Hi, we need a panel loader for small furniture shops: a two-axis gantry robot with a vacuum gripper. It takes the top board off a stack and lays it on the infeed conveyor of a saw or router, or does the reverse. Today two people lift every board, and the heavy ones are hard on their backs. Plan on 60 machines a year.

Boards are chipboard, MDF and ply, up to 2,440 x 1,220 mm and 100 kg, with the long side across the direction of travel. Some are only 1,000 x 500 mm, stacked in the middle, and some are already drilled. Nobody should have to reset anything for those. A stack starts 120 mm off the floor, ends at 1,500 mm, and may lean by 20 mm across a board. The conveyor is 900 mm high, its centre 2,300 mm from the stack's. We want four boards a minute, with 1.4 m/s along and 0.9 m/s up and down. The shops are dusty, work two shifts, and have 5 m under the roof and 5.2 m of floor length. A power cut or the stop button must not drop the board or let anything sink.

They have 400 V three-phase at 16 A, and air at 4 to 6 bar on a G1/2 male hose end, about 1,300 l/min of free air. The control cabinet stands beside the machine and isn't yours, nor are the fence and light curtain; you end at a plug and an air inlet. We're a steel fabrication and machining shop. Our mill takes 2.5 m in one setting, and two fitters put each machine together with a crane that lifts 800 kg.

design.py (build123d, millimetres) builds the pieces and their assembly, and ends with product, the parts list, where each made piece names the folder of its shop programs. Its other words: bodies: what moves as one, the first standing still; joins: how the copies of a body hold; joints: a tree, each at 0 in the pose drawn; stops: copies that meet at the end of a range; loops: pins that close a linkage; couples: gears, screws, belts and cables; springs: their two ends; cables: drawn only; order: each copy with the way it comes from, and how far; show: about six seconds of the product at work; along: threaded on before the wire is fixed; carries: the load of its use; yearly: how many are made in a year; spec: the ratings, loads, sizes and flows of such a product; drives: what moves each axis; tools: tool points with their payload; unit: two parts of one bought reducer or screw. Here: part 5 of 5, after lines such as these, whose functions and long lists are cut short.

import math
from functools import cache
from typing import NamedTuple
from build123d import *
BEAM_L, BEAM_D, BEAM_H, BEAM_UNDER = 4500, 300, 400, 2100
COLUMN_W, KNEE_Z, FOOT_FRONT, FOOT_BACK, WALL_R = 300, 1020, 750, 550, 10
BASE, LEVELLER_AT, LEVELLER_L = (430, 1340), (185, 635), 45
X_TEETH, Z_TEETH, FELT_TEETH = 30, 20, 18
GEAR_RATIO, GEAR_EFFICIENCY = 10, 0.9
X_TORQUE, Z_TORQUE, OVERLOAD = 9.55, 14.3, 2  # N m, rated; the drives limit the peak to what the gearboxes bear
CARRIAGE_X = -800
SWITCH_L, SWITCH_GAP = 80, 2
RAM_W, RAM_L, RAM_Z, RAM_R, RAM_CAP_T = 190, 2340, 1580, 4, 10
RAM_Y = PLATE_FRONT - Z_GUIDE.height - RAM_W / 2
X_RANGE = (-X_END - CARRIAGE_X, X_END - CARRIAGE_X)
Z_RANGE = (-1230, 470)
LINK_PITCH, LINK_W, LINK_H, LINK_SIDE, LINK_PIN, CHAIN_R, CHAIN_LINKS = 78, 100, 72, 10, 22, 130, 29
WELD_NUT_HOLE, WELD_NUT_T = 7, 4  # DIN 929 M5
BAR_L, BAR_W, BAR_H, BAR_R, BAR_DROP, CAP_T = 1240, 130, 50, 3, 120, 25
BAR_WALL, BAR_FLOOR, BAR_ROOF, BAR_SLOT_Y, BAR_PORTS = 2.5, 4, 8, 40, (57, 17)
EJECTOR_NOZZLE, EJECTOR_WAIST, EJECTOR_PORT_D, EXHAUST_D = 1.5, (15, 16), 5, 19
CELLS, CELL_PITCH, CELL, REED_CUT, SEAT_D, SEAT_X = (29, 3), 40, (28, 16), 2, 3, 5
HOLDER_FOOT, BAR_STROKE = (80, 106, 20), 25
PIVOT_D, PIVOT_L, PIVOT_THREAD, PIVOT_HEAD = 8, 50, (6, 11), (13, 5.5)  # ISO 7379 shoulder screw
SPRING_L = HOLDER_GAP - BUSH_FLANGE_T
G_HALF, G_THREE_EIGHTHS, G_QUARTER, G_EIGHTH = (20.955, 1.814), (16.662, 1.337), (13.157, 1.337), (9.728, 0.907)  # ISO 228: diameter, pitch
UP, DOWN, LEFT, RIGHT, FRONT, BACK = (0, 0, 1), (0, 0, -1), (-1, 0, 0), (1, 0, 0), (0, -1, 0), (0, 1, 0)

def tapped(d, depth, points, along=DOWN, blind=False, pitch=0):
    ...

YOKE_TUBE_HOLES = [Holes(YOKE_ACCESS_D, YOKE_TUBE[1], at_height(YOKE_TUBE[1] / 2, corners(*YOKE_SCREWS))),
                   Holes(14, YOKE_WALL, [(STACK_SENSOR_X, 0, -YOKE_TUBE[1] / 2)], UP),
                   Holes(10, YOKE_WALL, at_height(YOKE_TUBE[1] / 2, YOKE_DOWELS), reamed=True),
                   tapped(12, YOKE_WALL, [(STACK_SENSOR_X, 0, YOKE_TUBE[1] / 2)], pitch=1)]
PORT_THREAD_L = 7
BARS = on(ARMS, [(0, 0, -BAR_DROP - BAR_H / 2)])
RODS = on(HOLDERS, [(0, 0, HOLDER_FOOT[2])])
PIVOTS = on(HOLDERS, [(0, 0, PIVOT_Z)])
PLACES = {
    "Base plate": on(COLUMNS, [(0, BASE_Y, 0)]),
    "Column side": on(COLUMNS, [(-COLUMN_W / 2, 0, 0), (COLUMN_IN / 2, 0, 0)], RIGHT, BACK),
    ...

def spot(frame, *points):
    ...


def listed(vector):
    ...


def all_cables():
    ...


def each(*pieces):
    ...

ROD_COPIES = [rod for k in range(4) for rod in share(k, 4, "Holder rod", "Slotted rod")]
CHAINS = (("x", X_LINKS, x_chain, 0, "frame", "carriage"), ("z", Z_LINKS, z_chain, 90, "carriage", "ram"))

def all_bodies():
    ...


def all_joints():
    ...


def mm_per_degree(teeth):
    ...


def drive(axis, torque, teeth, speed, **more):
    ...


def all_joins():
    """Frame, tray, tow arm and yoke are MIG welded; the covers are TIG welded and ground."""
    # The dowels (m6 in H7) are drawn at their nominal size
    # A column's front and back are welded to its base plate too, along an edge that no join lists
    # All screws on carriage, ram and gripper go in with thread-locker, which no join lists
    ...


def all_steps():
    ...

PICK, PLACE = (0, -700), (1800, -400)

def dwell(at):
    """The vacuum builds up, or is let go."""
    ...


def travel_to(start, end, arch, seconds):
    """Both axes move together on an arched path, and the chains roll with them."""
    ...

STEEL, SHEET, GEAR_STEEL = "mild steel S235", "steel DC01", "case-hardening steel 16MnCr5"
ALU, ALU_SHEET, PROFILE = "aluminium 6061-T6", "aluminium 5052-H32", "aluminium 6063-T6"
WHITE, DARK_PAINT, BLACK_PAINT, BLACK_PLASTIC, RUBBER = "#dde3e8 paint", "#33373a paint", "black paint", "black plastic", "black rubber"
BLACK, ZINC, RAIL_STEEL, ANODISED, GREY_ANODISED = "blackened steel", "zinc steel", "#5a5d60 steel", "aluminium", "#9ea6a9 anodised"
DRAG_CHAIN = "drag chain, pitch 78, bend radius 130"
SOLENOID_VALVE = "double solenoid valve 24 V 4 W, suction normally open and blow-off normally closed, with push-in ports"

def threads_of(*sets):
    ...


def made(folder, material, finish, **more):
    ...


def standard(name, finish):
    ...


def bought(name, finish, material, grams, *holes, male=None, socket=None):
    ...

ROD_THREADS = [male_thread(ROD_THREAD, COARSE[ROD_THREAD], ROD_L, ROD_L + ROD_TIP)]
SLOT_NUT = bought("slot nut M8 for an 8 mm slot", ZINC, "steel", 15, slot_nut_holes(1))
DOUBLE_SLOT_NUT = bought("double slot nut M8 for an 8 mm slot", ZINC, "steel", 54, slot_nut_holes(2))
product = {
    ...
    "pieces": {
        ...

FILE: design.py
        "Slot bar": made("slot_bar", STEEL, "steel"),
        "Z rail": bought("linear guide rail size 25 x 2320, hardened and ground", "steel", "steel", 7450),
        "Z rail screw": standard("ISO4762 M6x30", BLACK),
        "Z rack": bought("rack module 3, 29 x 29 x 1998, hardened and ground", BLACK, "steel", 11400),
        "Z rack screw": standard("ISO4762 M8x35", BLACK),
        "Ram cap": made("ram_cap", ALU, GREY_ANODISED),
        "Ram cap screw": standard("ISO7380 M10x25", ZINC),
        "Ram foot": made("ram_foot", ALU, ANODISED),
        "Ram foot screw": standard("ISO4762 M10x30", BLACK),
        "Catch lug": made("catch_lug", STEEL, BLACK),
        "Lug screw": standard("ISO4762 M10x45", BLACK),
        "Chain trough": made("chain_trough", STEEL, WHITE),
        "Trough screw": standard("ISO7380 M8x16", ZINC),
        "Trough nut": SLOT_NUT,
        "Dog nut": DOUBLE_SLOT_NUT,
        "Chain pad": made("chain_pad", STEEL, BLACK),
        "Chain pad screw": standard("ISO10642 M8x25", BLACK),
        "Air manifold": bought("push-in air manifold, one 16 mm to four 10 mm", BLACK_PAINT, "aluminium", 380),
        "Manifold screw": standard("ISO4762 M8x25", BLACK),
        "Duct cover": made("duct_cover", SHEET, WHITE),
        "Duct nut": bought("weld nut DIN 929 M5", "steel", "steel", 2, tapped(5, WELD_NUT_T + 0.7, [(0, 0, WELD_NUT_T)])),
        "Duct screw": standard("ISO7380 M5x10", ZINC),
        "Chain fixed end": bought(DRAG_CHAIN, BLACK_PLASTIC, "PA6-GF30", 170),
        "Chain towed end": bought(DRAG_CHAIN, BLACK_PLASTIC, "PA6-GF30", 170),
        "X strain relief": bought(DRAG_CHAIN, BLACK_PLASTIC, "PA6-GF30", 45),
        "Z strain relief": bought(DRAG_CHAIN, BLACK_PLASTIC, "PA6-GF30", 50),
        "Fixed end screw": standard("ISO4762 M6x16", BLACK),
        "Fixed end nut": standard("ISO4032 M6", ZINC),
        "Bracket end screw": standard("ISO4762 M6x12", BLACK),
        "Towed end screw": standard("ISO4762 M6x12", BLACK),
        "X chain link": bought(DRAG_CHAIN, BLACK_PLASTIC, "PA6-GF30", 140),
        "Z chain link": bought(DRAG_CHAIN, BLACK_PLASTIC, "PA6-GF30", 140),
        "X chain pin": bought(DRAG_CHAIN, "#d8c27a plastic", "acetal (POM)", 5),
        "Z chain pin": bought(DRAG_CHAIN, "#d8c27a plastic", "acetal (POM)", 5),
        "Yoke tube": made("yoke_tube", STEEL, WHITE, threads=threads_of(YOKE_TUBE_HOLES[3])),
        "Yoke end": made("yoke_end", STEEL, WHITE),
        "Yoke pad": made("yoke_pad", STEEL, WHITE),
        "Saddle": made("saddle", STEEL, WHITE),
        "Yoke screw": standard("ISO4762 M10x35", BLACK),
        "Yoke dowel": standard("ISO2338 10x30", "steel"),
        "Frame rail": made("frame_rail", PROFILE, ANODISED),
        "Rail cap": made("rail_cap", ALU_SHEET, ANODISED),
        "Rail cap screw": standard("ISO7380 M8x20", BLACK),
        "Saddle screw": standard("ISO4762 M8x20", BLACK),
        "Saddle nut": SLOT_NUT,
        "Cross arm": made("cross_arm", ALU, ANODISED),
        "Arm screw": standard("ISO10642 M8x25", BLACK),
        "Arm nut": DOUBLE_SLOT_NUT,
        "Guide bush": made("guide_bush", "phosphor bronze", "bronze"),
        "Holder rod": made("holder_rod", "stainless steel 303", "stainless steel", threads=ROD_THREADS),
        "Slotted rod": made("slotted_rod", "stainless steel 303", "stainless steel", threads=ROD_THREADS),
        "Pivot screw": bought("shoulder screw ISO 7379, 8 x 50, M6", BLACK, "steel", 26, male=(PIVOT_THREAD[0], 1, -PIVOT_L, -PIVOT_L - PIVOT_THREAD[1])),
        "Pivot nut": standard("ISO7040 M6", ZINC),
        "Holder spring": made("holder_spring", "spring steel", BLACK),
        "Holder foot": made("holder_foot", ALU, ANODISED),
        "Holder screw": standard("ISO4762 M8x35", BLACK),
        "Holder nut": DOUBLE_SLOT_NUT,
        "Rod washer": bought("thick washer DIN 7349 for M12, 13 x 30 x 6", ZINC, "steel", 27),
        "Rod nut": standard("ISO7040 M12", ZINC),
        "Bar body": made("bar_body", PROFILE, GREY_ANODISED),
        "Ejector": bought("three-stage vacuum ejector cartridge 20 x 100, 1.5 mm nozzle, with O-rings and check flaps, 3.5 to 6 bar",
                          "dark grey plastic", "acetal (POM)", 35),
        "Nose seal": {**standard("ORING 9.5x1.5", RUBBER), "material": "rubber NBR"},
        "Cap gasket": made("cap_gasket", "rubber NBR", RUBBER),
        "End cap": made("end_cap", ALU, "#35559f anodised"),
        "End cap screw": standard("ISO4762 M5x30", ZINC),
        "Hose fitting": bought("push-in fitting G1/4 for 10 mm hose", "chrome", "brass", 22, male=(*G_QUARTER, 0, -PORT_THREAD_L)),
        "Silencer": bought("porous exhaust silencer G3/8", "dark grey plastic", "HDPE", 13, male=(*G_THREE_EIGHTHS, 0, -PORT_THREAD_L)),
        "Vacuum switch": bought("vacuum sensor G1/8, PNP, 24 V", BLACK_PLASTIC, "PA6", 20, male=(*G_EIGHTH, 0, -PORT_THREAD_L)),
        "Blow off elbow": bought("push-in swivel elbow G1/8 for 6 mm hose", "chrome", "brass", 16, male=(*G_EIGHTH, 0, -PORT_THREAD_L)),
        "Valve plate": made("valve_plate", ALU_SHEET, "aluminium"),
        "Reed foil": made("reed_foil", "PET", BLACK_PLASTIC),
        "Foam plate": made("foam_plate", ALU_SHEET, "black anodised"),
        "Foam screw": standard("ISO7380 M4x12", ZINC),
        "Foam strip": made("foam_strip", "foam", RUBBER),
        "Solenoid valve": bought(SOLENOID_VALVE, "#9ea3a3 paint", "aluminium", 520),
        "Valve coil": bought(SOLENOID_VALVE, BLACK_PLASTIC, "PA6", 90),
        "Valve screw": standard("ISO4762 M5x50", ZINC),
        "Hose clip": bought("hose clip for 10 mm", BLACK_PLASTIC, "PA6", 4),
        "Clip screw": standard("ISO4762 M5x12", ZINC),
        "Lead clip": bought("cable clip for 40 series profile", "light grey plastic", "PA6", 9),
        "Lead clip screw": standard("ISO4762 M8x20", BLACK),
        "Lead clip nut": SLOT_NUT,
        "Stack sensor": bought("photoelectric distance sensor M12 x 80, PNP, 24 V", "chrome", "brass", 35, male=(12, 1, 0, SWITCH_L)),
    },
    "bodies": all_bodies(),
    "joins": all_joins(),
    "joints": all_joints(),  # x and z run from buffer to buffer; a chain link's range is that of its inner stops
    "stops": [
        {"joint": "x", "at": X_RANGE[0], "between": ["Striker-1", "X buffer-1"]},
        {"joint": "x", "at": X_RANGE[1], "between": ["Striker-2", "X buffer-2"]},
        {"joint": "z", "at": Z_RANGE[0], "between": ["Catch lug-2", "Z buffer-3"]},
        {"joint": "z", "at": Z_RANGE[1], "between": ["Catch lug-1", "Z buffer-1"]},
        *[{"joint": f"rod {k}", "at": at, "between": pair} for k, rod in enumerate(ROD_COPIES, 1)
          for at, pair in ((0, [f"Rod washer-{k}", f"Cross arm-{(k + 1) // 2}"]), (BAR_STROKE, [rod, f"Guide bush-{k}"]))],
    ],
    "loops": [
        *[{"between": [f"{axis} link {CHAIN_LINKS}", towed], "at": list(links[-1].position), "axis": list(BACK)} for axis, links, _, _, _, towed in CHAINS],
        *[{"type": "slot", "between": [f"rod {2 * k}", f"bar {k}"], "at": list(pivot.position), "axis": list(BACK), "along": list(RIGHT)}
          for k, pivot in enumerate(PIVOTS[1::2], 1)],
    ],
    "couples": [
        {"follows": "x pinion", "drive": "x", "ratio": -1 / mm_per_degree(X_TEETH), "between": ["X pinion-1", "X rack-1"]},
        {"follows": "x oiler", "drive": "x", "ratio": -1 / mm_per_degree(FELT_TEETH), "between": ["Felt pinion-1", "X rack-1"]},
        {"follows": "x rotor", "drive": "x pinion", "ratio": GEAR_RATIO, "between": ["Gearbox input-1", "Gearbox output-1"], "unit": True},
        {"follows": "z pinion", "drive": "z", "ratio": -1 / mm_per_degree(Z_TEETH), "between": ["Z pinion-1", "Z rack-1"]},
        {"follows": "z oiler", "drive": "z", "ratio": -1 / mm_per_degree(FELT_TEETH), "between": ["Felt pinion-2", "Z rack-1"]},
        {"follows": "z rotor", "drive": "z pinion", "ratio": GEAR_RATIO, "between": ["Gearbox input-2", "Gearbox output-2"], "unit": True},
    ],
    "springs": [{"copy": f"Holder spring-{k + 1}", "from": [f"bar {k // 2 + 1}", listed(foot)], "to": ["ram", listed(top)]}
                for k, rod in enumerate(RODS) for foot, top in [spot(rod, (0, 0, 0), (0, 0, SPRING_L))]],
    "drives": [drive("X", X_TORQUE, X_TEETH, 1400, brake=True), drive("Z", Z_TORQUE, Z_TEETH, 900, brake=True)],
    "tools": [{"on": "Yoke tube-1", "at": [CARRIAGE_X, RAM_Y, PLACES["Foam strip"][0].position.Z], "payload_kg": 100}],
    # The cabinet stands apart; every cable ends at the base socket, and the air at the filter regulator.
    # 400 V three-phase, 16 A, from the isolator through a breaker and the safety contactors to two servo drives with braking resistors:
    #   X servo, 6 A rated and 12 A peak: X drive, cable "x power" (4 x 1.5 mm2 with earth, and 2 x 0.75 for the brake).
    #   Z servo, 9 A rated and 18 A peak: Z drive, cable "z power" (4 x 2.5 mm2 with earth, and 2 x 0.75 for the brake).
    # 5 V, 0.2 A each, from the drives: X and Z encoders, cables "x encoder" and "z encoder".
    # Earth: a core in each motor cable; a wire from the base socket to a screw on a bare spot of the column;
    #   a 2.5 mm2 core in cable "carriage", and from its terminal a wire to a screw on a bare spot of the carriage plate.
    # 24 V, 5 A, from the cabinet's supply, with a 2 A fuse for each cable:
    #   X and Z brake, 1 A each: their drives' brake outputs, in cables "x power" and "z power". In a mains failure the X brake must set within 110 ms.
    #   Four limit and two zone switches (which also give home), 10 mA each: the drives' inputs, cable "carriage" (8 x 0.34 mm2 and earth) to the carriage box, then one lead each.
    #   Eight valve coils, 0.17 A each: four PLC outputs (suction and blow-off, front and rear); four vacuum switches and the stack sensor: PLC inputs;
    #   cable "gripper" (12 x 0.34 mm2) to the gripper box, then one lead each.
    #   Pressure switch, 10 mA: a PLC input, by its own lead to the base socket.
    # The cabinet's stop button acts on a two-channel relay: both drives ramp down, the brakes set, and the contactors open.
    # The cell's light curtain acts on the same relay, and guards the open racks and pinions.
    # Air, 4 to 6 bar: shut-off valve, regulator, hose "air" to the manifold, four valves, eight ejectors. These take 1,100 Nl/min together at 6 bar,
    # and the hoses lose 0.4 bar. Suction is normally open and each ejector has check flaps, so without power the panel stays held while the air tank lasts,
    # and after that only by the flaps, for a time to be tested;
    # a pulse through the blow-off hoses lets it go. When the supply sinks under 4 bar the PLC sets the panel down and lifts no other.
    # Each trunk cable ends in a module of its own, which unclips from the base socket and passes the ports; three hand holes reach the bends.
    "cables": all_cables(),
    "order": all_steps(),  # the plunger holds the ram until its drive is in; cables and hoses are laid before duct, covers and lids go on
    "show": [*travel_to((0, 0), PICK, 0, 1.3), dwell(PICK), *travel_to(PICK, PLACE, 500, 2.4), dwell(PLACE), *travel_to(PLACE, (0, 0), 350, 2.3)],
    "carries": [{"on": each("Bar body"), "newtons": 1000}],
    "spec": {
        "grams": 1_500_000,
        "size": [BEAM_L + BASE[0] - COLUMN_W, None, RAM_Z + RAM_L + RAM_CAP_T],
        "volts": 400,
        "watts": 5000,
        "flows": [
            {"of": "air", "bar": 6, "in": listed(PLACES["Hose fitting"][0].position), "out": listed(PLACES["Silencer"][0].position), "bore": EJECTOR_NOZZLE},
            {"of": "air", "bar": 0.6, "in": listed(*spot(BARS[0], (SEAT_X, 0, BAR_FLOOR - BAR_H / 2))), "out": listed(PLACES["Silencer"][0].position),
             "bore": SEAT_D},  # the suction, from a cell's seat
        ],
        "mates": [["Shut off valve-1", "G1/2"]],
    },
}
